Hand-over after the visit to the toy brand

They want a battery floor toy for ages 3 to 6: a see-through gear robot on tracks, with a head, two ears and two cannon arms. Children like to watch the works turn, and the brand has nothing like it. We make it complete under their name, 200,000 a year.

What they need:
- It drives about by itself on smooth indoor floors at 0.15 to 0.3 m/s on fresh cells, and gets away from walls and furniture without help. It has to look tracked; how it moves is up to us.
- Gears turn in view in the head, the chest and both sides. It plays tunes and flashes lights.
- If a display gear jams, the toy must still drive.
- Both arms can be posed by hand through at least 60 degrees, and stay put.
- It runs on three AA cells (IEC LR6, at most 14.5 mm across and 50.5 mm long): 4.5 V, and 2.7 W in play.
- With the arms in any pose it fits a carton space of 140 x 140 mm, 200 mm high. Mass with cells is at most 450 g.
- It withstands a child's hand: 70 N down on the head, 20 N sideways on an ear tip, 30 N sideways on the end of a cannon.
- It meets EN 71 and EN 62115. The cells can be reached only with a tool, and the screw stays with its cover.
- Colours are bright, and nothing can chip or flake off.

We are an ordinary contract toy factory: hand assembly and packing, board assembly, plastics moulding with our own tool room, printing, spraying and sewing. Outside suppliers do die castings, turned and headed parts, sheet and wire goods, rubber, blown and vacuum-formed goods, motors and electronics.

# The design

**What the floor and the child ask**

I aim for 0.2 m/s, near the middle of the band. With cells the toy should weigh 330 to 380 g, say 3.5 N. If rolling costs a tenth of that, 22 mm wheels need 0.35 N x 11 mm = 4 mN m. Driving is easy; hands are the hard load. The wheelbase is 61 mm, and a 70 N push lands 39 mm ahead of the rear axle, so 70 x 39/61 = 45 N goes through the front wheels. A 30 N push on a cannon acts 57 mm ahead of the upper arm and twists it with 1.7 N m.

**Tracks that only look the part**

Real belts would need a motor for each side, or a steering clutch, and something to sense a wall. Of the 2.7 W, six lamps take 0.54 W and the speaker 0.25 W. That leaves 1.9 W, or under 1 W for each of two motors. Belts would also need sprockets where the side gears should be seen.

So the tracks are rigid trim, 9 mm off the floor. The toy rolls on two free wheels at the rear and a driven pair in a turret under the nose.

**A turret that finds its own way out**

A bumper with a reversing gear would get away from a wall, but only from knocks that reach the bumper. I let the wheel drive do it. The last gear turns a vertical shaft through a hollow kingpin, and a 12:12 crown pair drives the axle. While the wheels roll, their grip holds the turret's heading. When they are blocked, the same torque swings the turret round until the way is free. No wire goes to it, so it can turn endlessly.

Both wheels are tight on the axle, and the turret rocks about 1 degree each way on the kingpin to keep both tyres down. The toy's weight lifts the pinion toward the crown, so the crown stands 0.3 mm higher than its nominal place.

**Thirty-nine to one in the nose**

A 130 motor on this supply gives about 0.7 mN m at 6,700 rpm. Stages of 10:30, 10:36 and 10:36 make 38.9 to 1. The axle then turns at 172 rpm, which is 0.2 m/s, and at 70% efficiency it gets 19 mN m against the 4 it needs. Stalled, it gets 0.08 N m, or 13 N on a tooth at 6 mm radius. That calls for module 1 in the turret; module 0.5 serves for the other hidden gears, as the last 10:36 pair takes 80/9 = 9 N over 2.6 mm, or about 9/(2.6 x 0.5 x 0.2) = 35 MPa. I estimate 23 MPa at the crown's tooth roots. Acetal yields at about 65, so the wheels have no clutch.

The hidden gears are acetal. Shafts are headed steel wire, stepped between 1.6, 2, 2.5 and 3.1 mm, so that each hub pressed on them stops on a shoulder.

**Everything on show hangs on one clutch**

A 24:72 pair on top of the gearbox drives a central spindle at 57 rpm. Without protection, a jam could meet 0.08 x 3 = 0.24 N m there. A toothed clutch under a 5 N spring slips at about 23 mN m. That costs the turret shaft 23/3 = 8 mN m and leaves 11 for the wheels.

Below the clutch, the spindle drives a cross shaft with a spoked gear at each end. Each of these turns a second gear and a faceted light ball behind a domed window. Above it, a splined coupling drives the upright shaft, which turns the chest gear, the right eye and a crown disc. The right eye's nine teeth turn the left eye.

**Cells low, works high**

Cells in the torso would hide the gears, so all three lie across the hull, with their axes 15 mm above the floor. The door hooks in with two tabs and closes with a captive screw.

The slide switch is rated 0.5 A and the toy draws 0.6 A, so the switch only holds on a transistor on the board. Leads run over the gearbox, where a guard keeps them off the open gears. Every socket has its own kind of plug, except the three lamp pairs, which may be swapped. One pair goes up through the deck to the chest lamps.

**Clear shells round an opaque core**

Head and torso are clear ABS halves, parted front and rear. Polystyrene is clearer but brittle, so only the light balls, behind their windows, are made of it; a drop test must show that they stay whole. An ABS core inside carries the body's shafts, and the head clamps a groove in the torso's neck.

**Arms that click and don't twist open**

A plain friction joint loosens as it wears. Instead, each shoulder collar has 24 ribs over an acetal leaf and clicks every 15 degrees. At a rib's top the leaf is bent 0.9 mm and presses with about 6 N. I estimate 27 mN m to start an arm moving and 59 to click it over; its weight asks for 4.

Each arm is two halves. If they could slide along the seam, the upper arm would be a slit tube: 3 x 1,700 / (37 x 1.3²) gives 82 MPa of shear. Locked together it is a closed tube at 1,700 / (2 x 111 x 1.3) = 6 MPa. Three dowels at the elbow lock it.

**Moulding for 200,000 a year**

At this volume every plastic piece that we make is injection moulded, with the colour in the material, so there is no paint to chip. Walls are mostly 0.95 to 1.3 mm, with draft. The tracks are drawn sideways along their cleats. Gates on running faces lie in dimples, so that their stubs don't rub. Contacts are stamped brass.

**Putting it together, and getting back in**

The gearbox is built by itself. The upper gears are pressed on against an anvil under the shafts, so the axle goes into the turret afterwards. The gearbox then goes on the chassis, which already carries the contacts, switch, speaker, board, side lamps and rear wheels. It is followed by the side gears, light balls, tracks and snap-in windows. The body is built apart, on its core, and fixed to the hull. As it is lowered, the pointed splines find their own way into the coupling. Four screws from below hold it. For service they come out, the body lifts, and the chest lead unplugs.

**Against the brief**

- Carton space of 140 x 140 x 200 mm: met. It is 125 mm wide over the domes, 125 mm long with the arms at their furthest reach, and 180 mm high.
- Mass: 330 g planned, perhaps 380 g by moulded volume. Under 450 g either way; to be weighed.
- Speed: 0.2 m/s calculated on fresh cells; to be tested.
- Getting away from walls: to be tested. Only tyre grip holds the heading, so a slippery floor may make it wander; if it does so on smooth indoor floors, the tyres need a grippier compound.
- Gears in view: met, in the head, the chest and both sides. Tunes and lights: there is a speaker and six lamps; the board's circuit is to be tested.
- Driving with a jammed display: 11 mN m left against 4; to be tested.
- Arms: met for travel, 75 degrees left and 73 right against the 60 asked. Holding is to be tested.
- Cells: met. The bay has 44.5 mm for 3 x 14.5 = 43.5 mm, and 55.2 mm between contacts for 50.5 mm and a spring. The 2.7 W is a budget, to be measured.
- 70 N on the head: to be tested. I estimate 27 MPa in the gearbox base and 33 in the core's feet, against a yield of 42. That suits a short push, not a child leaning on it: as a lasting load, the base may be overloaded from about 24 N, and by the same measure the core's feet from 24 x 27/33 = 20 N. The brief doesn't say how long the hand presses, so this stays open until the brand answers. If a child may lean on it, base and feet must be thickened; either way the test must show that 70 N leaves no crack or lasting bend.
- 20 N on an ear: to be tested. As a lasting load it may be too much for the core from 11 N. The same question to the brand is open here: if the load may last, the core must be strengthened; if not, it is tested with a short 20 N, and must spring back whole.
- 30 N on a cannon: to be tested. With 1.3 mm walls the torso's shoulder socket would take 39 MPa, only 7% under yield, and a cracked socket has sharp edges. So its ring and end wall are 1.8 mm thick, which brings the bending down to 39 x (1.3/1.8)² = 20 MPa. The end wall thickens inward and the collar stops short of it, so collar and arm keep their 0.2 and 0.3 mm of room. The torso's wall round the socket is still 1.3 mm: its stress must be worked out before release, and the test must show no crack there either. The arm gives by up to 4 mm.
- Standards: the door needs a tool and keeps its screw. The rest is for the test house.
- Colours: met, moulded in.
- Wear: the turret and spindle run straight in ABS. This saves bushes, but needs a life test.

design.py (build123d, millimetres) builds the pieces and their assembly, and ends with product, the parts list, where each made piece names the folder of its shop programs. Its other words: bodies: what moves as one, the first standing still; joins: how the copies of a body hold; joints: a tree, each at 0 in the pose drawn; stops: copies that meet at the end of a range; couples: gears, screws, belts and cables; rolls: how it runs on the floor; springs: their two ends; cables: drawn only; order: each copy with the way it comes from, and how far; show: about six seconds of the product at work; along: threaded on before the wire is fixed; planet: wheels on a carrier; bends: pressed aside as the other moves; yearly: how many are made in a year; spec: the ratings, loads, sizes and flows of such a product; drives: what moves each axis. Part 1 of 4:

FILE: design.py
"""Clear gear robot on dummy tracks. One motor drives a bump-and-go turret, the side gears and light balls
and, through a slip clutch, the chest gear, the eyes and the crown disc. It faces -y; its left is +x."""

from functools import cache
from math import acos, atan2, copysign, cos, degrees, hypot, pi, radians, sin, sqrt, tan

from build123d import *


# Mouldings and fits
WALL, THIN_WALL, CORE_WALL = 1.3, 1, 0.95  # of covers, of the housings inside them, and of the core
DRAFT, LOW_DRAFT, CONE = 1, 0.6, 3  # CONE is the draft of a ring whose axis lies in the parting
SHUT_OFF = 4  # draft of a notch or slot in which cavity and core shut on each other
COVE, THIN_COVE, ARM_COVE = 0.65, 0.5, 0.4  # radius of inside corners, up to half the wall
PLAY = 0.2  # running clearance and end float
FIT = 0.1  # between mouldings that only locate each other
LEAD_IN = 0.3
RELIEF = 0.5  # height of raised panels and ridges
# Shafts step down toward their ends: each hub stops on a shoulder, and each knurl clears the hubs and bearings that pass over it.
TAIL, SHAFT, JOURNAL, SHAFT_COLLAR = 1.6, 2, 2.5, 3.1
GRIP = 0.02  # on the plain wire; each hub sits on a knurl that stands 0.1 proud and is drawn plain
TAIL_BORE, PRESS_BORE, RUN_BORE = TAIL - GRIP, SHAFT - GRIP, SHAFT + PLAY
CLOSE_PLAY = 0.1  # in the bearings of the reduction gears and the chest gear; one core pin forms each bore
DIMPLE, DIMPLE_DEPTH = 2, 0.5  # sunk round a gate, so that its stub stays under a face that runs
GATE_ROOM, DOOR_GATE_Y, WINDOW_GATE_Y = 5, 21, -5  # a notch in the rebate faces each of these gates
STAKE, STAKE_HEAD, STAKE_HEAD_H = 2.2, 3.8, 1.1  # heat-staked studs
HUB, JOURNAL_BOSS = 4.4, 5.2
STUB = 3.2  # moulded pins that gears run on
THRUST_PAD, WEB = 6, 3.4

# Tapping screws and their bosses
SCREW, SCREW_L, PILOT, PILOT_DEPTH, SCREW_HOLE = 2.3, 8, 1.9, 7.5, 2.6
SHORT_SCREW, SHORT_SCREW_L, SHORT_PILOT, SHORT_SCREW_HOLE = 2, 6, 1.65, 2.2  # for the board, the switch and the gear guard
BOSS, WELL, WELL_OUT = 4.6, 4.9, 7.2
SPIGOT = 0.8  # a boss enters the well of the other half by so much
SCREW_SEAT = SPIGOT + WALL

# Hull; outlines are corners (y, z, radius), anticlockwise
SEAM_Z, WIDEST_Z, DECK_Z = 26, 25.5, 58
SIDE = [
    (-57.7, 7.5, 15), (58, 7.5, 17), (58.3, WIDEST_Z, 0), (57, 35.7, 20), (23.5, 59.5, 50), (-32, 59.5, 45),
    (-57.5, 46.5, 17), (-58, WIDEST_Z, 0),
]
MIDDLE = [
    (-55.3, 11, 13), (55.7, 11, 14), (56, WIDEST_Z, 0), (55, 35, 18), (23, DECK_Z, 48), (-34.5, DECK_Z, 10),
    (-55.2, 41, 16), (-55.6, WIDEST_Z, 0),
]
STEP_X, STEP_Y = 20.9, -41.8
ARCH = [
    (-60, 20, 0), (54.6, 20, 0), (54.6, SEAM_Z, 0), (46.5, 35.5, 30), (21, 50.3, 45), (-21, 50.3, 24),
    (-35.5, 43, 16), (-44, SEAM_Z, 6), (-60, SEAM_Z, 0),
]
FENDER_IN, FENDER_OUT, FENDER_MID = 19.8, 54.5, 37
FENDER_EDGE, FENDER_IN_EDGE = 3.2, 1.8
BEAD_OUT, BEAD_H = 0.7, 1.2
NOTCH_FOOT, NOTCH_TOP, NOTCH_Z, NOTCH_R = 20.5, 13.5, 37.3, 3
SLOT_W, SLOT_Y, SLOT_R = 14, (-46, 24), 6
BADGE_W, BADGE_Y, BADGE_RIM = 21, (-55.6, -48.4), 0.9
FIN_W, FIN_Y, FIN_Z = 16, (30, 48), 52
FIN_BADGE_W, FIN_BADGE_Y = 13, (35, 46.4)
HINGE_Y, HINGE_Z, HINGE_X = -45.4, 49.6, 12.8
HINGE_PIN, KNUCKLE_D, KNUCKLE_W, HINGE_FOOT = 2.4, 3.8, 3.6, 46.1
FERRULE_D, FERRULE_W = 3, 6.2  # on each side of a knuckle
LEAF_W, LEAF_Y, LEAF_Z, UPPER_LEAF_Z = 7, -51.4, 48, 52.6
HULL_SCREWS = [(24.5, -6.5, 49.5), (9, 48.4, 31)]  # x, y and the height where tower and post meet
DECK_T, DECK_PAD, DOG_HOLE = 2.4, (41, 40), 8  # the deck is thicker under the body
PLUG_HOLE, PLUG_HOLE_AT, LEAD_NOTCH = (5, 6.4), (-4.4, -7.4), 4.2  # passes a JST ZH plug
LEAD_FORK, LEAD_FORK_POST, LEAD_FORK_Z = (15, -13.5), 2.4, 52.5

# Tracks, windows and side gears; insets are measured from SIDE
TRACK_IN, TRACK_OUT, TRACK_LIP = 21.8, 52.2, 1.4
TRACK_INSET, TRACK_BAND, CLEAT_H, CLEAT_W, CLEATS = 2.8, 0.9, 1.1, 3.4, 46
TRACK_CUT, TRACK_CUT_ANGLE = (46.5, 35.7), 57  # under the fender the rear run ends square, between two cleats
WINDOW_IN, WINDOW_INSET = TRACK_OUT - WALL, 4.6
DOME_R, DOME_X = 19, 43.5
SIDE_MODULE, SIDE_TEETH, BALL_TEETH, SIDE_GEAR_T = 0.8, 25, 45, 2.8
SIDE_GEAR_HUB, SIDE_SPOKES = 4, 5
SIDE_PAD, SIDE_PAD_H = 5, 0.5  # the spoked gears run on thrust pads, which keep their backs and gates off the chassis
BALL_PAD = (3, 6)  # the ball runs on a ring in the dome, round its gate
BALL_R, FACET_R = 16.6, 16.3
FACET_ROWS = [(6, 20), (20, 20), (34, 20), (48, 15), (61, 12), (74, 6), (90, 1)]  # latitude, facets; the rows are staggered
BALL_ANGLE, REAR_GEAR_ANGLE = 184, -25  # seen from the cross shaft
WINDOW_PIN, PIN_END, PIN_SOCKET = (-43, 37), 49.3, 5.6
HOOKS = [(-30, 16.5, 180, 40), (20, 16.5, 180, 39.8), (11, 50.5, 0, 40.3)]  # y, z, turn and the x of the catch
HOOK_W, HOOK_BARB, HOOK_NOSE = 6, 0.7, 2.4

# Chassis
SPONSON_X, SPONSON_INSET = 41.6, 4.5
BELLY_Z, BELLY_Y, TAIL_X, TAIL_Y, ROOF_Z = 6.2, (-11.5, 50.8), 14.5, 54, 24
FLOOR_Z, DOOR_TAB_TOP, SPEAKER_SEAT = BELLY_Z + WALL, 11.2, 1
BAY_X, BAY_Y = 28.2, (-1.2, 43.6)  # three IEC LR6 (AA) cells, 14.5 x 50.5 at most
CELL_D, CELL_L, CELL_PITCH, CELL_Z = 14.3, 50.3, 14.7, 15.1
DOOR_T, DOOR_LEDGE, DOOR_EAR, DOOR_EAR_Y, DOOR_SCREW_Y = 2, 1.2, 25, 51.6, 47
DOOR_TAB_X, DOOR_TAB_W, DOOR_TAB_T, DOOR_TAB_L, DOOR_TAB_HOOK = 15.8, 9, 2.4, 4.2, 2.3
DOOR_GUSSET = (0.9, 3.7)  # each tab runs on over the door, and slopes down under the first cell
DOOR_BOSS, DOOR_BOSS_FOOT, DOOR_BOSS_H = 9, 24, 1.8  # a low cone round the screw's head spreads its pull over the ear
RETAINER_D, RETAINER_T, CELL_SHOULDER = 4.2, 0.3, 0.65
CONTACT_T, CONTACT_H, CONTACT_X, TONGUE_W = 0.3, 11, 27.9, 3.2
FOLD_Y, FOLD_R, FOLD_ANGLE = ROOF_Z + FIT - CELL_Z, 0.5, 60  # of the tongues, over the roof of the bay
END_TAB, LINK_TAB, SOLDER_EYE, SOLDER_EYE_D = 4, 2.5, 2.4, 1
CONTACT_FACE = CONTACT_X - CONTACT_T
REAR_AXLE_Y, REAR_WELL_X, REAR_WELL_L = 37, (33.5, 40.1), 23.4
SWITCH_AT, SWITCH_Z, SWITCH_HOLES, SWITCH_TRAVEL, SWITCH_PLATE, SWITCH_H = (35, 10), 13.5, 15, 3, 0.5, 5.5
SPEAKER_AT, SPEAKER_D, SPEAKER_PADS = (-26, 17), 28, 8.9
SOUND_WELL_Y, SOUND_SLOTS = 2.5, [(-33.4, 9.2, 5), (-34, 12.3, 6.2), (-34.4, 15.4, 7), (-34.4, 18.5, 7), (-34, 21.6, 6.2)]  # x, y, length
BOARD_AT, BOARD_SIZE, BOARD_Z, BOARD_T, BOARD_HOLES = (27, 22), (23, 43), 28.8, 1.2, [(-7.5, -9), (-3, 17)]
LAMP_D, LAMP_PITCH, LAMP_LEGS = 3, 16, 2.5
PLUGS = {  # sockets on the board: the middle of pins 1 and 2, and their pitch; only the lamps' leads fit each other's sockets
    "battery": (6.5, 10.7, 2.5),  # JST XH
    "motor": (7.6, -17.5, 2),  # JST PH
    "switch": (6.6, 17.5, 1.5),  # JST ZH, three ways
    "speaker": (-7.4, 10.5, 1.25),  # Molex PicoBlade
    "left": (7.4, -10.5, 1.5), "right": (0.1, -10.5, 1.5), "chest": (0.1, -17.5, 1.5),  # JST ZH, two ways
}
LEAD_D = 0.9

# Turret and wheels
TURRET_Y, SKIRT_R, SKIRT_Z, SKIRT_TOP = -24, 22.5, 3, 12.5
# The turret bears on the narrow end of its sleeve and rocks 1 degree each way on its kingpin, so both wheels stay on the floor.
# Both are tight on the axle: their grip holds the heading against 10 mN m, rolling and the greased sleeve ask for 4, and the body trails into line.
TURRET_R, TURRET_Z, KINGPIN, SLEEVE, TURRET_PAD = 20, (4, 23.6), 5.2, 7.8, 16
WHEEL_R, RIM_R, WHEEL_X, WHEEL_W, TYRE_W, TYRE_STRETCH, TURRET_POCKET = 11, 9, 9.5, 5, 3.2, 0.5, 0.3
AXLE_RIB_X, AXLE_RIB_W, COVER_SCREW_Y, COVER_JOINT = 8, 8, 12, 15
RIM_KEYS, RIM_KEY_D = 6, 1.2
RIM_FLANGE, RIM_FLANGE_T, WHEEL_SLOT_L, REAR_TREAD = 0.8, 1.1, 18.4, 4.4

# Gear train: 10:30, 10:36, 10:36 and 12:12 to the wheels; 24:72 from the turret shaft to the upright shaft
MODULE, PRESSURE, BACKLASH, SHIFT = 0.5, 20, 0.08, 0.3
TURRET_MODULE, TURRET_TEETH = 1, 12  # the stalled motor bends these teeth with 23 MPa
PINION_TEETH, FIRST_TEETH, WHEEL_TEETH, CROWN_TEETH = 10, 30, 36, 20
TAKE_OFF_TEETH, CLUTCH_WHEEL_TEETH, SIDE_DRIVE_TEETH, IDLER_TEETH, EYE_WHEEL_TEETH = 24, 72, 46, 30, 28
FACE_TEETH = {  # height, and sections: radius, width at root and tip
    CROWN_TEETH: (1, [(4.9, 1.14, 0.42), (5.8, 1.56, 0.2)]),
    FIRST_TEETH: (1.1, [(7.4, 1.14, 0.45), (8.5, 1.7, 0.26)]),
    TURRET_TEETH: (2, [(5.9, 2.45, 0.4), (6.2, 2.7, 0.86), (7.4, 3.45, 0.24)]),
}
PINION_W, PINION_IN = 3.8, 3.6
CROWN_GAP = MODULE * (CROWN_TEETH / 2 + 1.25)  # from a crown's face to its pinion's axis
FIRST_GAP = MODULE * (PINION_TEETH / 2 + 1.25 + SHIFT)
PINION_RISE = 0.3  # room for the axle pinion to rise into the crown as the toy's weight takes up the turret's play
TURRET_CROWN_Z = WHEEL_R + PINION_RISE + TURRET_MODULE * (TURRET_TEETH / 2 + 1.25)
CROWN_NOSE, TURRET_CROWN_T = 4, 1.3
TURRET_CROWN_TOP, AXLE_PINION_X = TURRET_CROWN_Z + TURRET_CROWN_T, AXLE_RIB_X - PLAY - PINION_W
MOTOR_X, MOTOR_Y, MOTOR_Z = 9.5, -36, 32.9
MOTOR_D, MOTOR_FLATS, MOTOR_L, MOTOR_BOSS, MOTOR_TABS = 20.1, 15.1, 25, 6.1, 6.6  # 130 size
FIRST_X, STAGE = -4, MODULE * (PINION_TEETH + WHEEL_TEETH) / 2  # contact ratio 1.36, and 1.27 with the play taken up
LOW_GEAR_Z, HIGH_GEAR_Z, GEAR_W, MIDDLE_TOP = 27, 30.4, 2, 33.8
CROSS_Y = MODULE * (SIDE_DRIVE_TEETH + IDLER_TEETH) / 2
LID_Z = 2 * MOTOR_Z - ROOF_Z
GEARBOX = [
    (-23, -47.5, 6), (35.7, -47.5, 2), (35.7, -24.5, 2), (14.3, -24.5, 1), (14.3, 6, 8), (10.4, 13, 4),
    (10.4, 35.5, 4), (-3, 35.5, 4), (-10.4, 24, 5), (-10.4, 13, 4), (-14.3, 6, 8), (-14.3, -12, 2),
    (-23, -18, 6),
]
LID_SCREWS = [(10, -14), (-18.7, -41.2), (3.5, 31.2)]
GEARBOX_LUGS, LUG_R, LUG_T = [(-26.5, -30), (26, -21), (3.5, 39)], 3, 2.5
IDLER_PIN, IDLER_PIN_GAP = 2.4, 1.6  # the pin ends so far from the axis of the crossing shaft
CLUTCH_Z, CLUTCH_R, CLUTCH_TEETH, CLUTCH_TOOTH_H, CLUTCH_RIM = 44.1, 6, 8, 0.8, 1.2
CLUTCH_WINDOWS, CLUTCH_SPOKES, CLUTCH_SPOKE_W = (7.5, 15), 6, 2.4
CLUTCH_SPRING = dict(wire=0.6, outer=6.2, active_coils=3, free_length=8, fitted_length=5.5)  # 5 N: the clutch slips at about 23 mN m
CELL_SPRING = dict(wire=0.5, outer=5.4, active_coils=3, free_length=8.5, fitted_length=round(2 * CONTACT_FACE - CELL_L, 1))  # 6.5 N
COUPLING_Z, COUPLING_TOP = CLUTCH_Z + WALL + CLUTCH_SPRING["fitted_length"], 56
# The dog's splines and the coupling's are pointed, and turn each other aside as the body is lowered; their play takes up its offset.
DOG_Z, DOG_R, DOG_CORE, DOG_PLAY, DOG_SPLINES, SPLINE_W, SPLINE_POINT = 52.4, 3.3, 4, 0.3, 4, 1.7, 1
GEAR_GUARD_GAP, GEAR_GUARD_TOP, GEAR_GUARD_SCREWS = 0.7, 47.8, [(0, -35), (0, 23)]  # the guard keeps the leads off the take-off gears
GEAR_PIN_L, GEAR_PIN_Z, CROSS_SHAFT_L = 15, ROOF_Z + 1, 98
PIN_HEAD, PIN_HEAD_H, PIN_JOURNAL, PIN_SEAT = 4, 0.8, 7.6, 3.9
COUPLING_D, COUPLING_HUB, CLUTCH_SPIGOT, MOTOR_PINION_X = 9.6, 4, 2.6, 1.7

# Torso; half outlines are (x, z) from the bottom up
TORSO = [(0, 62.5), (12.5, 63.7), (21.5, 68), (27.7, 76.5), (30, 88), (29.5, 99), (26.5, 106), (19.5, 109), (10, 108.5), (0, 108)]
CHEST_MID, CHEST_DEPTH, CHEST_FULL = 90, 27.5, 2.9
BACK_DEPTH, BACK_FULL = 23, 6
WAIST_W, WAIST_DEPTH = 36, 17.5
NECK_W, NECK_DEPTH, NECK_GROOVE = 34, 11.8, (111.7, 114.8)
SHOULDER_Z, SOCKET_R, SOCKET_X, SOCKET_WALL = 96.3, 11.5, 32.2, 1.8  # ring and end wall take the push on a cannon
OVAL_Z, OVALS = 91, [(13.5, 8.7, 28.6), (9, 5.5, 29.8)]  # half width, half height, how far forward
BUCKLE_W, BUCKLE_H, BUCKLE_Z = 28, 5.4, 61.8
CHEST_RIDGES = [((9, 97), (16.5, 104.5)), ((6, 84), (14, 69.5))]
GORGET_R, GORGET_Z = 6.5, 109
TORSO_SCREW = (22.4, 75.5)
COLLAR_X, COLLAR_R, COLLAR_RIBS, COLLAR_RIB_H, COLLAR_NECK = 21, 9, 24, 0.5, 13
# The collar's tapered square runs through ribbed sleeves in both halves of the arm, which take the bending off its screw
KEY_W, KEY_R, KEY_TAPER, KEY_TIP, KEY_FLOOR = 11, 4, 4, 6, 0.8
KEY_SOCKET, KEY_SLEEVE, SLEEVE_RIBS = 7.8, 1.1, range(-30, 211, 60)
RIDGE_W, BUCKLE_RIM, BUCKLE_OUT = 1.4, 1.1, 0.7
CLICK_X, CLICK_L, CLICK_W, CLICK_T, CLICK_SPAN, CLICK_FUNNEL = 24, 28, 5, 1.2, 24, 0.8
CLICK_PRELOAD = 0.4  # the arm starts to move at 27 mN m and clicks over at 59; its weight asks for 4
CLICK_Z = SHOULDER_Z - COLLAR_R - 0.3

# Head
HEAD = [
    (0, 112.3), (15, 112.6), (27, 114.4), (35, 119), (38.2, 127), (38.9, 139), (37.6, 151), (33.8, 161),
    (28, 169.2), (20, 175.1), (10, 178.6), (0, 179.5),
]
HEAD_MID, HEAD_DEPTH, FACE_FULL, NAPE_FULL = 139, 34.5, 2.3, 2.5
EAR_RING_R, EAR_RING_X = 16.8, 39.5
VISOR = [(12.5, 129, 3), (19.5, 122, 4), (31, 126.5, 7), (31.8, 151, 8), (23, 163.5, 8)]
RIVETS, RIVET_D = [(28.8, 134.5, 26.3), (26.8, 153, 25.8)], 4.2  # x, z, how far forward
CAP_Z, TOP_OVAL = 168, (15, 10)  # the oval is a panel, as a ring would be undercut
CHIN = [(10, 127, 0), (10, 113.2, 0), (25.5, 114.2, 8), (35.7, 119.4, 4), (35.7, 126.4, 1.7)]  # how far forward, z, radius
CHIN_W = 24.4
MOUTH_W, MOUTH_TOP, MOUTH_BACK, MOUTH_STUD = 21.4, 125.8, 20, (5, 122.8)
MOUTH_RIBS, MOUTH_RIB = (120.3, 122.3, 124.3), (10, 1.1)
HEAD_SCREWS = [(23.3, 165.4, 13.5), (29.3, 122, 13.5)]  # x, z, depth of the pilot

# Ears, about their own axis
EAR_R, EAR_TOP_R, EAR_DISC_X, EAR_FLANGE_R, EAR_FLANGE_X = 13.4, 12, 42.7, 15, 36.4
BLADE_X, BLADE_TOP_X, BLADE_ROOT_R, BLADE_TIP_R = 42, 47.8, 10, 5.5
BLADE_L, BLADE_LEAN, BLADE_NOTCHES = 38.2, 21.5, (15, 20.5, 26)
GILL_W, GILL_DEPTH = 1.6, 2
EAR_CAP_R, EAR_CAP_X, EAR_KEY, BLADE_WALL = 6.5, 49.8, 2, 1.4

# Arms, about the shoulder's centre
ARM_X, FOREARM_Z, ARM_RANGE = 39.7, -20.9, {"left": [-6.5, 68.5], "right": [-5.5, 67.5]}
DRUM_R, DRUM_W, DRUM_CAP_R, DRUM_CAP_X = 11.3, 14.4, 6.5, 10.5
CAP_RIM, CAP_RISE = 1.4, 1.2  # of the caps on shoulders and ears
STUD_R, STUD_H, STUD_ANGLES = 3.4, 1.8, range(-15, 211, 45)
UPPER_ARM_R, UPPER_ARM_Y, ELBOW_R = 6.6, 1.5, 8.5
GATLING_ARM = ((8, 7.4, 0), (12, 9.9, 8), (16, 11, 0), (30, 13.7, 90), (43, 14.2, 2), (46, 12.6, 0))  # how far forward, radius, blend
CANNON_ARM = ((8, 7.4, 0), (12, 9.9, 8), (16, 11, 0), (30, 14.2, 50), (38.5, 14.7, 3), (42, 14.2, 2), (52, 9.5, 0))
CUFF_Y, ARM_SCREW_Y = 17.5, -32.6
# Three hollow dowels at the elbow keep the halves from sliding along the seam, so that they bend and twist as one tube
DOWEL, DOWEL_H, DOWEL_CORE, DOWEL_CORE_DEPTH, DOWEL_BOSS, DOWEL_SOCKET = 3, 1.8, 1, 2.5, 3.8, 4.8
DOWEL_OFF, FOREARM_DOWEL_Y, ELBOW_DOWEL_Y = 5.4, -10.9, -3  # how far off the forearm's axis; a pair at its root, and one inside the bend
CANNON_RIB_W, CANNON_RIB = 6, [(19, 11.4, 0), (30, 14.8, 30), (40, 15.3, 4), (44, 16.5, 1.8), (52, 11, 0)]
GUARD_Y, GUARD_SIZE, GUARD_OUT = -15, (9, 13), 12.4
MUZZLE_R, MUZZLE_BORE, MUZZLE_LIP, MUZZLE_FLANGE, MUZZLE_Y = 8.3, 5.1, 7, 9.6, (45, 58.6)
CLUSTER_R, CLUSTER_FLANGE, CLUSTER_Y = 10.8, 11.7, 42.9
BARREL_PITCH, BARREL_RECESS, RECESS_DEPTH, BARREL_STEPS = 5.8, 4.5, 0.8, [(3.5, 53), (2.4, 58.8)]  # radius, how far forward

# Core; blocks are (width, z from, z to, corner, half depth, edge)
CORE_W, CORE_DEPTH, BRAIN_DEPTH = 27, 10.5, 14
CORE = [(CORE_W, DECK_Z, 102, 2, CORE_DEPTH, 2.5), (20, 90, 125, 2, 8.5, 3), (25, 116.2, 145, 2.5, 11.5, 3), (57, 131, 161.5, 6, BRAIN_DEPTH, 3.5)]
CORE_TOP_R, CORE_TOP_Z = 6, 166.5
CORE_SCREWS, CORE_FOOT, CHEST_LAMP = [(21, 154), (6.6, 95.3)], (9.4, 5.6), (6.8, 71, 6.8)

# Display gears
EYE_X, EYE_Z, EYE_BACK = MODULE * (IDLER_TEETH + EYE_WHEEL_TEETH) / 2, 145.2, 14.5
EYE_TEETH, EYE_R, EYE_ROOT, EYE_TOOTH, EYE_T = 9, 16.4, 11.2, 4.5, 4.7
EYE_FACE_R, EYE_FACE_H, EYE_EDGE = 10.4, 0.9, 1.5
EYE_CAP_R, EYE_CAP_T, EYE_STUDS = 8.5, 1.2, [(-5.6, 0), (5.6, 0)]
EYE_SEAT, EYE_SHAFT_TAIL, EYE_WHEEL_HUB = EYE_T - FIT, 8.4, 6
CHEST_Z, CHEST_BACK, CHEST_T, CHEST_NOSE = 79.3, 11.3, 3, 17.3
CHEST_SEAT = 13.6  # the bearing reaches so far into the gear
CHEST_TEETH, CHEST_R, CHEST_ROOT, CHEST_RINGS, CHEST_SPOKES = 18, 19.2, 16.3, (9, 13.4), 6
CHEST_TOOTH, CHEST_BEVEL, CHEST_SPOKE_W, CHEST_HUB = (3.8, 2), 1.2, 3.2, 5.4
DISC_R, DISC_H, DISC_RIBS, DISC_RINGS, DISC_HUB, DISC_COVE = 19.5, 4.6, 12, (13, 8), 4.4, 0.5

# Stepped shafts: where each starts along its axis, then the diameter and the end of each step
BALL_X, SIDE_GEAR_X = SPONSON_X + PLAY, SPONSON_X + SIDE_PAD_H + PLAY
CROWN_BACK, TAKE_OFF_Z = CROWN_GAP + WALL, (LID_Z + PLAY, CLUTCH_Z + WALL)
TURRET_SHAFT = (TURRET_CROWN_Z - CROWN_NOSE, (SHAFT, TURRET_CROWN_TOP), (JOURNAL, LOW_GEAR_Z), (SHAFT, TAKE_OFF_Z[0]), (TAIL, TAKE_OFF_Z[1]))
DRIVE_AXLE = (
    -WHEEL_X - WHEEL_W, (SHAFT, -WHEEL_X), (JOURNAL, AXLE_PINION_X - 0.8), (SHAFT_COLLAR, AXLE_PINION_X), (JOURNAL, WHEEL_X), (SHAFT, WHEEL_X + WHEEL_W),
)
SPINDLE = (ROOF_Z + FIT, (SHAFT, MOTOR_Z - PLAY), (JOURNAL, LID_Z + PLAY), (SHAFT, COUPLING_Z - COUPLING_HUB), (TAIL, COUPLING_Z))
CROSS_SHAFT = (-CROSS_SHAFT_L / 2, (TAIL, -SIDE_GEAR_X), (SHAFT, 0.8), (JOURNAL, PINION_IN), (SHAFT, SIDE_GEAR_X), (TAIL, CROSS_SHAFT_L / 2))
UPRIGHT_SHAFT = (
    DOG_Z, (TAIL, DECK_Z - PLAY), (SHAFT, CHEST_Z + PINION_IN + PINION_W), (JOURNAL, EYE_Z + PINION_IN), (SHAFT, CORE_TOP_Z + PLAY), (TAIL, CORE_TOP_Z + DISC_H - 0.7),
)
CHEST_SHAFT = (CROWN_GAP - CROWN_NOSE, (SHAFT, CROWN_BACK), (JOURNAL, CHEST_SEAT), (SHAFT, CHEST_NOSE))
EYE_SHAFT = (-EYE_SHAFT_TAIL, (SHAFT, CROWN_BACK), (JOURNAL, EYE_BACK), (SHAFT, EYE_BACK + PIN_SEAT))
GEAR_PIN = (0, (SHAFT, GEAR_PIN_L))
HEADED_PIN = (0, (JOURNAL, PIN_JOURNAL), (SHAFT, PIN_JOURNAL + PIN_SEAT))

# Gates of the running pieces: the place on the face, and the level of that face
GATES = {
    "Light ball": ((0, 0), DOME_X - BALL_X + BALL_R), "Spoked gear": ((0, 3.4), 0),
    "Wheel": ((4.5, 0), 0), "Tyre": ((0, RIM_R + 0.5), TYRE_W), "Second gear": ((5, 0), GEAR_W), "Flat back": ((4, 0), 0),
    "Crown pinion": ((2.7, 0), PINION_W), "Axle pinion": ((3.1, 0), 0), "Turret crown": ((5.2, 0), -TURRET_CROWN_T),
    "Crown idler": ((4.3, 0), -WALL),
}


# ---------------------------------------------------------------- features that many pieces share

# Front and rear halves are drawn with y up and z outward; side pieces with x rearward, y up and z to the left.
FRONT, REAR, LEFT = Location(Plane.XZ), Rot(0, 0, 180) * Location(Plane.XZ), Location(Plane.YZ)
ON_TOP = (Align.CENTER, Align.CENTER, Align.MIN)


def slope(height, draft=DRAFT):
    return abs(height) * tan(radians(draft))


def polar(r, angle, centre=(0, 0)):
    return centre[0] + r * cos(radians(angle)), centre[1] + r * sin(radians(angle))


def bearing(start, end):
    return degrees(atan2(end[1] - start[1], end[0] - start[0]))


def upright(at, z, phase=0, down=False):
    return Pos(at[0], at[1], z) * Rot(0, 0, phase) * Rot(180 * down, 0, 0)


def both_sides(points):
    return [(side * x, *rest) for x, *rest in points for side in (1, -1)]


def on_both_sides(solids):
    return [*solids, *(solid.mirror(Plane.YZ) for solid in solids)]


def whole(half):
    """A symmetric outline from its +x half."""
    return half + [(-x, *rest) for x, *rest in half[::-1] if x]


def oblong(x0, x1, y0, y1, r=0):
    return [(x0, y0, r), (x1, y0, r), (x1, y1, r), (x0, y1, r)]


def around(at, wide, high, r=0):
    return oblong(at[0] - wide / 2, at[0] + wide / 2, at[1] - high / 2, at[1] + high / 2, r)


def outline(corners, inset=0):
    """A polygon (u, v, radius), anticlockwise, with round corners, moved inward by inset."""
    points, ends = [Vector(u, v) for u, v, _ in corners], []
    for k, (point, (*_, radius)) in enumerate(zip(points, corners)):
        come, go = (point - points[k - 1]).normalized(), (points[(k + 1) % len(points)] - point).normalized()
        turn = atan2(come.cross(go).Z, come.dot(go))
        inward = Vector(-(come + go).Y, (come + go).X).normalized()
        point = point + inward * (inset / cos(turn / 2))
        way = 1 if turn > 0 else -1
        r = max(radius - way * inset, LEAD_IN) if radius else 0
        reach = r * abs(tan(turn / 2))
        ends.append((point - come * reach, point + inward * (way * r * (1 / cos(turn / 2) - 1)), point + go * reach))
    edges = []
    for arc, following in zip(ends, ends[1:] + ends[:1]):
        if (arc[0] - arc[2]).length > 1e-6:
            edges.append(Edge.make_three_point_arc(*arc))
        edges.append(Edge.make_line(arc[2], following[0]))
    return Face(Wire(edges))


def block(corners, root, tip, inset=0, edge=0, draft=DRAFT):
    """A drafted block that has the outline at the level root and narrows toward tip; inset gives the room inside it."""
    up = tip > root
    tip -= inset if up else -inset
    with BuildPart() as body:
        loft([Pos(0, 0, root) * outline(corners, inset), Pos(0, 0, tip) * outline(corners, inset + slope(tip - root, draft))], ruled=True)
        if edge and edge - inset > PLAY:
            fillet(body.edges().group_by(Axis.Z)[-1 if up else 0], edge - inset)
    return body.part


def prism(face, start, end, plane=Plane.XY):
    return plane * Solid.extrude(Pos(0, 0, start) * face, (0, 0, end - start))


def post(at, d, root, tip, draft=LOW_DRAFT):
    """A drafted round post, or the pin that cores a hole, of diameter d at its tip."""
    plane = Plane((at[0], at[1], root), x_dir=(1, 0, 0), z_dir=(0, 0, tip - root))
    if not draft:
        return Solid.make_cylinder(d / 2, abs(tip - root), plane)
    return Solid.make_cone(d / 2 + slope(tip - root, draft), d / 2, abs(tip - root), plane)


def rod(at, d, start, end, plane=Plane.XY):
    return plane * post(at, d, start, end, 0)


def turned(profile, plane=Plane.XY):
    """A profile (r, z) turned about the plane's normal."""
    return plane * Solid.revolve(Face(Wire.make_polygon([(r, 0, z) for r, z in profile])), 360, Axis.Z)


def bore(at, d, start, end, draft=0):
    """A hole with a lead-in at its start; it has the diameter d at its end."""
    lead, mouth = LEAD_IN if end > start else -LEAD_IN, d / 2 + slope(end - start, draft)
    return Pos(at[0], at[1]) * turned([(0, start), (mouth + LEAD_IN, start), (mouth, start + lead), (d / 2, end), (0, end)])


def pilot(at, start, end, d=PILOT):
    """The drafted hole that a tapping screw cuts its thread in."""
    return bore(at, d - 2 * slope(end - start, LOW_DRAFT), start, end, LOW_DRAFT)


def peg(at, d, root, tip):
    """A plain pin with a lead-in at its tip."""
    lead = LEAD_IN if tip > root else -LEAD_IN
    return Pos(at[0], at[1]) * turned([(0, root), (d / 2, root), (d / 2, tip - lead), (d / 2 - LEAD_IN, tip), (0, tip)])


def dimple(gate, way):
    """The recess round a gate on a face that looks up (1) or down (-1)."""
    at, face = GATES[gate]
    return post(at, DIMPLE, face, face - way * DIMPLE_DEPTH, 10)


def gate_room(at, turn, start, end):
    """A notch in a rebate that runs along y, or is turned; it takes the stub of the gate on the edge that lies there."""
    return upright(at, 0, turn) * prism(outline(around((0, 0), 2 * DIMPLE_DEPTH, GATE_ROOM, LEAD_IN)), start, end)


def stud(at, root, face, staked):
    """A stud that stands down through a wall to its far face; staking melts its end into a head."""
    if staked:
        return rod(at, STAKE, root, face) + rod(at, STAKE_HEAD, face, face - STAKE_HEAD_H)
    return rod(at, STAKE, root, face - STAKE_HEAD_H * (STAKE_HEAD / STAKE) ** 2)


def above(level):
    return Solid.make_box(400, 400, 200, Plane((-200, -200, level)))


def below(level):
    return above(level - 200)


def edges_on(shape, level):
    """The edges that lie wholly on that level."""
    return shape.edges().filter_by(lambda edge: all(abs((edge @ t).Z - level) < 1e-3 for t in (0, 0.4, 1)))


def inside_corners(shape):
    """The edges along which two faces meet in a sharp inside corner."""
    sides = {}
    for face in shape.faces():
        for edge in face.edges():
            sides.setdefault(edge, []).append((face.normal_at(edge @ 0.5), edge % 0.5))
    return ShapeList(edge for edge, ((first, way), *rest) in sides.items() if rest and first.cross(rest[0][0]).dot(way) < -0.2)


def coved(room, stock, r, where=lambda edge: True):
    """A room in the stock, with a cove wherever two of its walls meet."""
    walls = (stock - room).solid()
    return stock - walls.fillet(r, inside_corners(walls).filter_by(where))


def footed(solid, level, r=THIN_COVE):
    """A post or rib with a cove round the end that stands on that level."""
    ground = below(level) if solid.center().Z > level else above(level)
    both = solid + ground
    return both.fillet(r, edges_on(both, level).filter_by(lambda edge: edge.length < 400)) - ground


def domed_cap(r, root, top):
    """A round cap with a flat rim and a shallow dome."""
    rim, dome_r = top - CAP_RISE, r - CAP_RIM
    crown = Edge.make_tangent_arc((0, 0, top), (1, 0, 0), (dome_r, 0, rim))
    side = Wire.make_polygon([(dome_r, 0, rim), (r - LEAD_IN, 0, rim - PLAY), (r, 0, root), (0, 0, root), (0, 0, top)], close=False)
    return Solid.revolve(Face(Wire([crown, *side.edges()])), 360, Axis.Z)


def flange_rib(inner, flange, start, end, plane):
    """A ring rib inside a shell that is parted along its axis; it runs from start to end at the radius of the flange that it holds."""
    (r0, grow0), (r1, grow1) = ((r, (r - flange) * tan(radians(CONE))) for r in (inner, 22))
    return turned([(r0, start - grow0), (r1, start - grow1), (r1, end + grow1), (r0, end + grow0)], plane)


def screw_well(at, face, outside):
    """The counterbore, screw hole and spigot seat of a half whose joint face lies at the level face."""
    way = 1 if outside > face else -1
    return [post(at, WELL, outside, face + way * SCREW_SEAT), rod(at, SCREW_HOLE, face, outside), rod(at, BOSS + 2 * FIT, face, face + way * SPIGOT)]


def dome(half, middle, depth, fullness, inset=0):
    """A smooth half body on z = 0 that draws its outline in toward (0, middle); fullness 2 is an ellipse, 6 a soft box."""
    ring = [Vector(x, y - middle) for x, y in whole(half)]
    along = [(ring[(k + 1) % len(ring)] - ring[k - 1]).normalized() for k in range(len(ring))]
    ring = [point + Vector(-way.Y, way.X) * inset for point, way in zip(ring, along)]
    sections = []
    for angle in map(radians, range(0, 85, 7)):
        reach = (cos(angle) ** fullness + sin(angle) ** fullness) ** (-1 / fullness)
        rise = reach * sin(angle)
        size = reach * cos(angle) * (1 - 0.02 * rise)  # with draft at the seam
        points = [point * size + Vector(0, middle, rise * (depth - inset)) for point in ring]
        sections.append(Wire([Edge.make_spline(points, periodic=True)]))
    return Solid.make_loft(sections)


def tip_radius(teeth, module=MODULE, shift=0):
    return module * (teeth / 2 + 1 + shift)


def spur(teeth, start, end, module=MODULE, shift=0):
    """Involute teeth between two levels, with a tooth on +x."""
    pitch, angle = module * teeth / 2, radians(PRESSURE)
    base, tip, root = pitch * cos(angle), tip_radius(teeth, module, shift), pitch - module * (1.25 - shift)
    thick = module * (pi / 2 + 2 * shift * tan(angle)) - BACKLASH / 2

    def half_tooth(r):
        roll = acos(base / max(r, base))
        return degrees(thick / (2 * pitch) + tan(angle) - angle - tan(roll) + roll)

    foot = max(base, root)
    radii = (foot, (foot + tip) / 2, tip)
    edges = []
    for middle in (k * 360 / teeth for k in range(teeth)):
        rising, falling = ([polar(r, middle + side * half_tooth(r)) for r in radii] for side in (-1, 1))
        gap = polar(root, middle + half_tooth(root)), polar(root, middle + 360 / teeth - half_tooth(root))
        edges += [Edge.make_three_point_arc(*rising), Edge.make_line(rising[-1], falling[-1])]
        edges += [Edge.make_three_point_arc(*falling[::-1]), Edge.make_line(*gap)]
        if root < base:
            edges += [Edge.make_line(falling[0], gap[0]), Edge.make_line(gap[1], polar(base, middle + 360 / teeth - half_tooth(base)))]
    return prism(Face(Wire(edges)), start, end)


def radial_teeth(count, sections, level, height, phase=0):
    """Teeth that stand on a face; sections are (radius, width at the root, width at the tip)."""
    top = level + height
    ends = [Wire.make_polygon([(r, -root / 2, level), (r, root / 2, level), (r, tip / 2, top), (r, -tip / 2, top)]) for r, root, tip in sections]
    tooth = Solid.make_loft(ends, ruled=True)
    return [tooth.rotate(Axis.Z, (k + phase) * 360 / count) for k in range(count)]


def face_teeth(teeth):
    """Crown teeth that stand on z = 0, with a gap on +x."""
    height, sections = FACE_TEETH[teeth]
    return radial_teeth(teeth, sections, 0, height, phase=0.5)


def crown_back(teeth, thick=WALL):
    """The disc under the crown teeth."""
    radius, root, _ = FACE_TEETH[teeth][1][-1]
    return rod((0, 0), round(2 * hypot(radius, root / 2) + FIT, 1), -thick, 0)


def clutch_teeth(level, height, phase=0):
    """Shallow face teeth that ride over their mates when the display is held."""
    wide = 1.72 * tan(pi / CLUTCH_TEETH)
    return radial_teeth(CLUTCH_TEETH, [(r, r * wide, r * wide / 8) for r in (3.4, CLUTCH_R - RELIEF)], level, height, phase)


def spoke_windows(inner, outer, count, spoke, start, end):
    """The openings between the spokes of a wheel; a spoke lies on +y."""
    with BuildSketch() as windows:
        Circle(outer)
        Circle(inner, mode=Mode.SUBTRACT)
        with PolarLocations(outer, count, 90):
            Rectangle(2 * outer, spoke, mode=Mode.SUBTRACT)
        fillet(windows.vertices(), RELIEF)
    return [prism(face, start, end) for face in windows.faces()]


def in_mesh(phase, teeth, direction, mate):
    """The angle at which a mate, which lies in that direction, meets a gear that stands at phase."""
    return direction + 180 + 180 / mate + (direction - phase) * teeth / mate


# Centres that follow from the teeth
TURRET = (0, TURRET_Y)
FIRST = (FIRST_X, MOTOR_Y)
SECOND = polar(STAGE, bearing(TURRET, FIRST) - degrees(acos(hypot(FIRST_X, MOTOR_Y - TURRET_Y) / 2 / STAGE)), TURRET)
CROSS = (CROSS_Y, MOTOR_Z)
BALL = polar(SIDE_MODULE * (SIDE_TEETH + BALL_TEETH) / 2 + FIT, BALL_ANGLE, CROSS)
REAR_GEAR = polar(SIDE_MODULE * SIDE_TEETH + FIT, REAR_GEAR_ANGLE, CROSS)
SIDE_LAMPS = [(BALL[0] + side * LAMP_PITCH / 2, BALL[1]) for side in (-1, 1)]
CORE_FEET = both_sides([(CORE_FOOT[0], way * CORE_FOOT[1]) for way in (-1, 1)])
CELLS_Y = [sum(BAY_Y) / 2 + k * CELL_PITCH for k in (-1, 0, 1)]
MINUS_ENDS = (1, -1, 1)
TONGUES = [(1, CELLS_Y[0]), (-1, CELLS_Y[2]), (-1, CELLS_Y[0] + CELL_PITCH / 2), (1, CELLS_Y[1] + CELL_PITCH / 2)]  # end contacts, then links


# ---------------------------------------------------------------- hull, chassis and tracks


@cache
def fender_body(inset=0):
    upper = SIDE[2:]
    feet = [(y1 + (y1 - y0) * z1 / (z0 - z1), 0, 8) for (y0, z0, _), (y1, z1, _) in (upper[-2:], upper[1::-1])]  # its ends, carried on to the floor
    flare = slope(SEAM_Z + 5, LOW_DRAFT)
    with BuildPart() as fender:
        add(prism(outline(upper[1:-1] + feet, inset), 0, 60, Plane.YZ))
        add(block(oblong(FENDER_IN - flare, FENDER_OUT + flare, -70, 70), -5, 70, inset, draft=LOW_DRAFT), mode=Mode.INTERSECT)
        for end, radius in ((-1, FENDER_EDGE), (0, FENDER_IN_EDGE)):
            fillet(fender.faces().filter_by(lambda f: abs(f.normal_at().X) > 0.99).sort_by(Axis.X)[end].edges(), radius - inset)
        add(above(SEAM_Z), mode=Mode.INTERSECT)
    return fender.part


@cache
def hull_body(inset=0):
    with BuildPart() as body:
        add(fender_body(inset))
        add(block(around((FENDER_MID, sum(FIN_Y) / 2), FIN_W, FIN_Y[1] - FIN_Y[0]), 40, FIN_Z, inset, draft=3))
        if not inset:
            fillet(inside_corners(body), COVE)
        mirror(about=Plane.YZ)
        add(prism(outline(MIDDLE, inset), -25, 25, Plane.YZ) & above(SEAM_Z))
        add(block(oblong(-STEP_X, STEP_X, STEP_Y, -20), 49, DECK_Z, inset))
    return body.part


def hull_openings(grow=0):
    """The side arch and the notches over the track, on the left."""
    notch = [(FENDER_MID + x, z, r) for x, z, r in whole([(NOTCH_FOOT / 2, 20, 0), (NOTCH_FOOT / 2, SEAM_Z, 0), (NOTCH_TOP / 2, NOTCH_Z, NOTCH_R)])]
    return [prism(outline(ARCH, -grow), WINDOW_IN - FIT, 70, Plane.YZ), prism(outline(notch, -grow), -70, 70, Plane.XZ)]


def make_hull():
    badge = around((FENDER_MID, sum(BADGE_Y) / 2), BADGE_W, BADGE_Y[1] - BADGE_Y[0], 1.5)
    fin_badge = around((FENDER_MID, sum(FIN_BADGE_Y) / 2), FIN_BADGE_W, FIN_BADGE_Y[1] - FIN_BADGE_Y[0], 1.5)
    knuckles = [(d, HINGE_X - wide / 2, HINGE_X + wide / 2) for d, wide in ((FERRULE_D, FERRULE_W), (KNUCKLE_D, KNUCKLE_W))]
    pad = block(around((0, 0), *DECK_PAD, 4), DECK_Z, DECK_Z - 8, draft=20) - prism(outline(MIDDLE, DECK_T), -30, 30, Plane.YZ)
    with BuildPart() as hull:
        add(hull_body() & Solid.make_box(100, 200, 100, Plane((0, -100, 0))))
        add(fender_body(-BEAD_OUT) & below(SEAM_Z + BEAD_H).fuse(*hull_openings(BEAD_H)))  # bead round the fender's edge
        add(fender_body(-RELIEF) & (block(badge, 40, 60) - block(badge, 60, 39, BADGE_RIM)))  # frame of the badge
        add(block(fin_badge, FIN_Z, FIN_Z + RELIEF) - block(fin_badge, FIN_Z + 2, FIN_Z - 1, BADGE_RIM))  # and of the one on the fin
        # mock hatch hinge; pin and knuckles are filled down to the nose
        for d, x0, x1 in ((HINGE_PIN, 0, FENDER_IN + 1), *knuckles):
            front, rear, top, r = HINGE_Y - d / 2, HINGE_Y + d / 2, HINGE_Z + d / 2, d / 2 - FIT
            add(prism(outline([(front - FIT, HINGE_FOOT, 0), (rear, HINGE_FOOT, 0), (rear, top, r), (front, top, r)]), x0, x1, Plane.YZ))
        add(block(oblong(HINGE_X - LEAF_W / 2, HINGE_X + LEAF_W / 2, LEAF_Y, HINGE_Y), 42, LEAF_Z, draft=2))
        add(block(oblong(HINGE_X - KNUCKLE_W / 2 - RELIEF, HINGE_X + KNUCKLE_W / 2 + RELIEF, HINGE_Y + 1.2, STEP_Y + 1), 48, UPPER_LEAF_Z, draft=2))
        add(coved(hull_body(WALL), above(SEAM_Z), COVE).cut(pad, *(post((x, y), BOSS, 60, z - SPIGOT) for x, y, z in HULL_SCREWS)), mode=Mode.SUBTRACT)
        add([post((x, y), BOSS, z + 2, z - SPIGOT) for x, y, z in HULL_SCREWS])
        add([pilot((x, y), z - SPIGOT, z + PILOT_DEPTH) for x, y, z in HULL_SCREWS], mode=Mode.SUBTRACT)
        add(hull_openings(), mode=Mode.SUBTRACT)
        add(prism(outline(oblong(FENDER_MID - SLOT_W / 2, FENDER_MID + SLOT_W / 2, *SLOT_Y, SLOT_R)), 45, 70), mode=Mode.SUBTRACT)
        mirror(about=Plane.YZ)
        with BuildSketch(Plane.XY.offset(DECK_Z)):  # ways for the upright shaft, the lamps' plug and the core's screws
            Circle(DOG_HOLE / 2)
            with Locations(PLUG_HOLE_AT):
                RectangleRounded(*PLUG_HOLE, 1)
            with Locations(CORE_FEET):
                Circle(SCREW_HOLE / 2)
        extrude(amount=-DECK_T, mode=Mode.SUBTRACT)
        add(rod((0, 0), COUPLING_D + 2, DECK_Z - DECK_T, DECK_Z - WALL), mode=Mode.SUBTRACT)
        for way in (-1, 1):  # the lamps' leads lie in this fork, under a dot of glue
            add(post((LEAD_FORK[0], LEAD_FORK[1] + way * (LEAD_FORK_POST / 2 + LEAD_D + PLAY)), LEAD_FORK_POST, DECK_Z - WALL, LEAD_FORK_Z))
    return hull.part


def door_outline(grow=0):
    side, rear, ear = BAY_X + DOOR_LEDGE, BAY_Y[1] + DOOR_LEDGE, DOOR_EAR / 2
    return outline(whole([(side, BAY_Y[0], 0), (side, rear, 1), (ear, rear, 2), (ear, DOOR_EAR_Y, 2)]), -grow)


def chassis_pockets(inset=0):
    """The battery bay, sound well and wheel wells, which open downward. A negative inset gives their walls, which run on into their neighbours."""
    well_front, well_rear = REAR_AXLE_Y - REAR_WELL_L / 2, REAR_AXLE_Y + REAR_WELL_L / 2
    run_on, edge = 4 * (inset < -WALL / 2), COVE * (inset == 0)
    flank, sound_x = REAR_WELL_X[1] + run_on, BAY_X + DOOR_LEDGE + 1 - run_on
    bay = block(oblong(-BAY_X, BAY_X, *BAY_Y), BELLY_Z, ROOF_Z - WALL, inset)
    if edge:  # the corners at the ends of its roof stay square, as seats for the contacts
        bay = bay.fillet(edge, bay.edges().filter_by(lambda corner: corner.center().Z > FLOOR_Z and abs(corner.center().Y - CELLS_Y[1]) > 1))
    sound = block(oblong(-flank, -sound_x, SOUND_WELL_Y, well_front - WALL, 1), BELLY_Z, ROOF_Z - WALL, inset, edge, LOW_DRAFT)
    well = block(oblong(REAR_WELL_X[0], flank, well_front, well_rear, 1), BELLY_Z, ROOF_Z - WALL, inset, edge, LOW_DRAFT)
    return [bay, sound, well.mirror(Plane.YZ), well]


def screw_towers(inset=0):
    """The wells of the hull's screws; a negative inset gives their walls."""
    tower, seat = WELL - inset * (WELL_OUT - WELL) / WALL, SCREW_SEAT * (1 + inset / WALL)
    return [post((x, y), tower, BELLY_Z, z - seat) for x, y, z in both_sides(HULL_SCREWS)]


@cache
def chassis_body(inset=0):
    """The tub below the seam; its flanks are formed by slides, and lean only inside."""
    lean = slope(2 * SEAM_Z, LOW_DRAFT) * inset / WALL
    flanks = prism(outline(whole([(SPONSON_X - inset - lean * 0.4, 0, 0), (SPONSON_X - inset + lean * 0.4, 2 * SEAM_Z, 0)])), -70, 70, Plane.XZ)
    with BuildPart() as body:
        add(prism(outline(SIDE, SPONSON_INSET + inset), -50, 50, Plane.YZ))
        add(prism(outline(MIDDLE, inset), -30, 30, Plane.YZ) & block(oblong(LEAD_IN - TRACK_IN, TRACK_IN - LEAD_IN, -70, 70), SEAM_Z, 5, inset))
        add(block(oblong(-50, 50, *BELLY_Y), 20, BELLY_Z, inset))
        add(block(oblong(-TAIL_X, TAIL_X, 30, TAIL_Y, 3), SEAM_Z - 1, BELLY_Z, inset))
        add(flanks & below(SEAM_Z), mode=Mode.INTERSECT)
    return body.part


def side_holes():
    """For the two lamps, the window's hooks and the rear wheel's pin, on the left."""
    lamps = [rod(at, LAMP_D + FIT, SPONSON_X - WALL - RELIEF, SPONSON_X, Plane.YZ) for at in SIDE_LAMPS]
    slot = outline(oblong(-HOOK_W / 2 - 0.4, HOOK_W / 2 + 0.4, -WALL - HOOK_BARB - PLAY, FIT, LEAD_IN))
    slots = [LEFT * upright((y, z), 0, turn) * prism(slot, catch - RELIEF, SPONSON_X) for y, z, turn, catch in HOOKS]
    steps = ((PRESS_BORE, REAR_WELL_X[0] - WALL - RELIEF), (JOURNAL - GRIP, sum(REAR_WELL_X) / 2))
    return [*lamps, *slots, *(rod((REAR_AXLE_Y, WHEEL_R), d, end, SPONSON_X, Plane.YZ) for d, end in steps)]


def tab_slots():
    """For the door's tabs, through the front wall of the bay."""
    half = (DOOR_TAB_W + 1) / 2 + slope(DOOR_TAB_TOP - BELLY_Z, SHUT_OFF)
    front = BAY_Y[0] - DOOR_TAB_L + DOOR_TAB_HOOK - slope(WALL, SHUT_OFF)
    return [block(oblong(x - half, x + half, front, BAY_Y[0] + 1), BELLY_Z, DOOR_TAB_TOP, draft=SHUT_OFF) for x in (-DOOR_TAB_X, DOOR_TAB_X)]

def chassis_side():
    """The left side wall above the seam, with the pins for ball, rear gear and window."""
    foot = SPONSON_X - WALL
    section = [(foot, SEAM_Z, 0), (SPONSON_X, SEAM_Z, 0), (SPONSON_X, DECK_Z, 0), (foot + slope(DECK_Z - SEAM_Z, LOW_DRAFT), DECK_Z, 0)]
    with BuildPart() as side:
        add(prism(outline(SIDE, SPONSON_INSET), 30, 50, Plane.YZ))
        add(prism(outline(section), -70, 70, Plane.XZ), mode=Mode.INTERSECT)
        add(rod(CROSS, SIDE_PAD, SPONSON_X, SPONSON_X + SIDE_PAD_H, Plane.YZ))
        # the cross shaft is lowered into its bearing through a slot
        add(block(around((SPONSON_X, CROSS_Y), 8, RUN_BORE + 0.8), DECK_Z, MOTOR_Z, draft=0.9), mode=Mode.SUBTRACT)
        add(rod(CROSS, RUN_BORE, 30, 50, Plane.YZ), mode=Mode.SUBTRACT)
    pins = [LEFT * peg(at, STUB, SPONSON_X, PIN_END) for at in (REAR_GEAR, WINDOW_PIN)]
    pad = rod(REAR_GEAR, SIDE_PAD, SPONSON_X, SPONSON_X + SIDE_PAD_H, Plane.YZ)
    return [side.part, pad, *pins, LEFT * post(BALL, STUB - PLAY, SPONSON_X, DOME_X + BALL_R - 2)]


def make_chassis():
    # place, top, foot of the pilot and foot of the boss: for the gearbox, the board and the switch
    bosses = [(at, MOTOR_Z - LUG_T, *((15, 12.8) if at[1] < 0 else (ROOF_Z - RELIEF, ROOF_Z - 1))) for at in GEARBOX_LUGS]
    bosses += [((BOARD_AT[0] + x, BOARD_AT[1] + y), BOARD_Z, ROOF_Z - RELIEF, ROOF_Z - 1) for x, y in BOARD_HOLES]
    bosses += [((SWITCH_AT[0], SWITCH_AT[1] + way * SWITCH_HOLES / 2), SWITCH_Z, FLOOR_Z - PLAY, FLOOR_Z - RELIEF) for way in (-1, 1)]
    rim, fit = SPEAKER_D / 2, SPEAKER_D / 2 + FIT
    seat = turned([(rim - 1.6, 0), (rim + WALL, 0), (rim + WALL, 2.6), (fit, 2.6), (fit, SPEAKER_SEAT), (rim - 1.6, SPEAKER_SEAT)])
    with BuildPart() as chassis:
        add(chassis_body())
        fillet(inside_corners(chassis).filter_by(lambda edge: edge.center().Y < 0), THIN_COVE)
        add(coved(chassis_body(WALL).cut(*chassis_pockets(-WALL)), below(SEAM_Z), THIN_COVE), mode=Mode.SUBTRACT)
        add([wall & chassis_body().fuse(above(SEAM_Z)) for wall in screw_towers(-WALL)])
        add(prism(door_outline(WALL), FLOOR_Z, FLOOR_Z + WALL))  # ledge for the door
        add(post(TURRET, 2 * SKIRT_R - LEAD_IN, SKIRT_TOP, SKIRT_Z, DRAFT))
        add(block(oblong(-9.5, 9.5, BELLY_Y[0], BAY_Y[0]), FLOOR_Z, SKIRT_TOP))  # ties the skirt to the bay
        for (x, _, _), ends in zip(HULL_SCREWS, ((HULL_SCREWS[0][1], BAY_Y[0]), (BAY_Y[1], TAIL_Y - RELIEF))):
            add([block(oblong(side * x - 3, side * x + 3, *ends), FLOOR_Z, ROOF_Z - RELIEF) for side in (1, -1)])  # webs from towers to walls
        tall = inside_corners(chassis).filter_by(lambda edge: edge.length > 12 and edge.center().Z > CELL_Z)
        fillet([edge for edge in tall for y in (BAY_Y[0] - WALL, BAY_Y[1] + WALL) if abs(edge.center().Y - y) < RELIEF], THIN_COVE)
        add([post(at, BOSS, foot, top) for at, top, _, foot in bosses])
        add(post((0, DOOR_SCREW_Y), BOSS, FLOOR_Z, FLOOR_Z + PILOT_DEPTH + 1))
        add([Pos(*SPEAKER_AT, ROOF_Z) * seat & Pos(0, 0, 3) * roof for roof in chassis_pockets(LEAD_IN - WALL)[:3]])
        add(on_both_sides(chassis_side()))
        add([*chassis_pockets(), *screw_towers()], mode=Mode.SUBTRACT)
        for y in CELLS_Y[:2]:  # ribs that keep the cells apart
            add(footed(block(around((0, y + CELL_PITCH / 2), 30, WALL), ROOF_Z - WALL, CELL_Z + 2.5), ROOF_Z - WALL))
        for end, y, way in zip(MINUS_ENDS, CELLS_Y, (-1, -1, 1)):  # shoulders that keep a reversed cell off the plus contact
            add(block(around((-end * (CONTACT_FACE - CELL_SHOULDER + 1), y + way * (CONTACT_H / 2 + 1.5)), 2, 2.4), ROOF_Z - WALL, CELL_Z - 2))
        add(post(TURRET, 2 * (SKIRT_R - WALL) - LEAD_IN, SKIRT_TOP + 1.5, SKIRT_Z, DRAFT), mode=Mode.SUBTRACT)
        add([prism(door_outline(), BELLY_Z, FLOOR_Z), *tab_slots()], mode=Mode.SUBTRACT)
        add(gate_room((BAY_X + DOOR_LEDGE, DOOR_GATE_Y), 0, BELLY_Z, FLOOR_Z), mode=Mode.SUBTRACT)
        with BuildSketch(Plane.XY.offset(FLOOR_Z)):  # the tabs bear on the floor in front of their slots
            with Locations(both_sides([(DOOR_TAB_X, BAY_Y[0] - 3)])):
                Rectangle(DOOR_TAB_W + 1, 3)
        extrude(amount=SKIRT_TOP - FLOOR_Z, mode=Mode.SUBTRACT)
        add([pilot(at, top, end, PILOT if at in GEARBOX_LUGS else SHORT_PILOT) for at, top, end, _ in bosses], mode=Mode.SUBTRACT)
        recess = FLOOR_Z + RETAINER_T + FIT
        add([rod((0, DOOR_SCREW_Y), RETAINER_D + PLAY, FLOOR_Z, recess), pilot((0, DOOR_SCREW_Y), recess, FLOOR_Z + PILOT_DEPTH)], mode=Mode.SUBTRACT)
        add([cut for x, y, z in both_sides(HULL_SCREWS) for cut in screw_well((x, y), z, z - 2 * SCREW_SEAT)[1:]], mode=Mode.SUBTRACT)
        add(on_both_sides(side_holes()), mode=Mode.SUBTRACT)
        with BuildSketch(Plane.XY.offset(ROOF_Z)):  # slots for the contacts' tongues and the sound
            with Locations([(end * (CONTACT_X - CONTACT_T / 2), y) for end, y in TONGUES]):
                Rectangle(CONTACT_T + FIT, TONGUE_W + FIT)
            for x, y, length in SOUND_SLOTS:
                with Locations((x, y)):
                    SlotOverall(length, 2)
        extrude(amount=-WALL, mode=Mode.SUBTRACT)
        with BuildSketch(Plane.XY.offset(BELLY_Z)):  # slot for the switch's lever
            with Locations(SWITCH_AT):
                RectangleRounded(4, 4 + SWITCH_TRAVEL, RELIEF)
        extrude(amount=WALL, mode=Mode.SUBTRACT)
    return chassis.part


def make_battery_door():
    tip, edge, under, top = BAY_Y[0] - DOOR_TAB_L, BAY_Y[0] + PLAY, FLOOR_Z - DOOR_T, FLOOR_Z + DOOR_TAB_T
    tab = [  # it hooks over the floor
        (tip, FLOOR_Z, RELIEF), (edge, FLOOR_Z, 0.8), (edge, under, 0), (DOOR_GUSSET[1], under, 0), (DOOR_GUSSET[1], FLOOR_Z, 0),
        (DOOR_GUSSET[0], top, 1), (tip, top, 1),
    ]
    screw = (0, DOOR_SCREW_Y)
    cone = [(0, under), (DOOR_BOSS_FOOT / 2, under), (DOOR_BOSS / 2, under - DOOR_BOSS_H), (0, under - DOOR_BOSS_H)]
    with BuildPart() as door:
        add(prism(door_outline(-PLAY), FLOOR_Z, under))
        add(Pos(*screw) * turned(cone) & prism(door_outline(-PLAY), under, 0))
        add([post(screw, WELL, under - DOOR_BOSS_H, under), rod(screw, SCREW_HOLE, under, FLOOR_Z)], mode=Mode.SUBTRACT)
        add([prism(outline(tab), x - DOOR_TAB_W / 2, x + DOOR_TAB_W / 2, Plane.YZ) for x in (-DOOR_TAB_X, DOOR_TAB_X)])
    return door.part


def cleated(taper):
    """The track's outline with its cleats, drawn in by taper."""
    guide = outline(SIDE, TRACK_INSET).outer_wire()
    corners = []
    for k in range(CLEATS):
        for along, rise in ((-0.5, 0), (-0.32, CLEAT_H), (0.32, CLEAT_H), (0.5, 0)):
            place = ((k + 0.5) / CLEATS + (along * CLEAT_W - copysign(taper / 2, along)) / guide.length) % 1
            way = guide.tangent_at(place)
            corners.append(guide.position_at(place) + Vector(way.Y, -way.X) * (rise + FIT - taper))
    return Face(Wire.make_polygon(corners))


def track_notches():
    """Room for the chassis' belly and its skirt."""
    notches = [
        (oblong(BELLY_Y[0] - 3.3, BELLY_Y[1] + 1.7, 0, 22), SPONSON_X + PIN_HEAD_H + PLAY),  # its front lies between two cleats
        (around((TURRET_Y, 10), 14, 12), SKIRT_R + PLAY),
        (oblong(SLOT_Y[0] - 3, SLOT_Y[1] + 3, NOTCH_Z + 1, 70), FENDER_MID - SLOT_W / 2 - 1.5),
        (oblong(-70, SLOT_Y[0] - RELIEF, NOTCH_Z + 1, 70), SPONSON_X),
        ([(SLOT_Y[1] + 1, TRACK_CUT[1], 0), (*TRACK_CUT, 0), (*polar(40, TRACK_CUT_ANGLE, TRACK_CUT), 0), (SLOT_Y[1] + 1, 70, 0)], SPONSON_X),
    ]
    return [block(corners, TRACK_IN, end, draft=SHUT_OFF) for corners, end in notches]


def track_room(band, end):
    """The room inside a band of that thickness."""
    return block(SIDE, TRACK_IN, end + TRACK_INSET + band, TRACK_INSET + band, draft=LOW_DRAFT)


def make_left_track():
    with BuildPart() as track:
        loft([Pos(0, 0, TRACK_IN) * cleated(0), Pos(0, 0, TRACK_OUT) * cleated(slope(TRACK_OUT - TRACK_IN, LOW_DRAFT))], ruled=True)
        add(track_room(TRACK_BAND, WINDOW_IN - FIT - THIN_WALL), mode=Mode.SUBTRACT)
        add(prism(outline(SIDE, WINDOW_INSET - FIT), WINDOW_IN - FIT, TRACK_OUT), mode=Mode.SUBTRACT)  # the window bears on a lip
        add(prism(outline(SIDE, WINDOW_INSET + TRACK_LIP), TRACK_IN, TRACK_OUT), mode=Mode.SUBTRACT)
        add(track_notches(), mode=Mode.SUBTRACT)
        add(gate_room((WINDOW_GATE_Y, max(z for _, z, _ in SIDE) - WINDOW_INSET + FIT), 90, WINDOW_IN - FIT, TRACK_OUT), mode=Mode.SUBTRACT)
    return track.part


def make_right_track():
    return mirror(make_left_track(), about=Plane.XY)
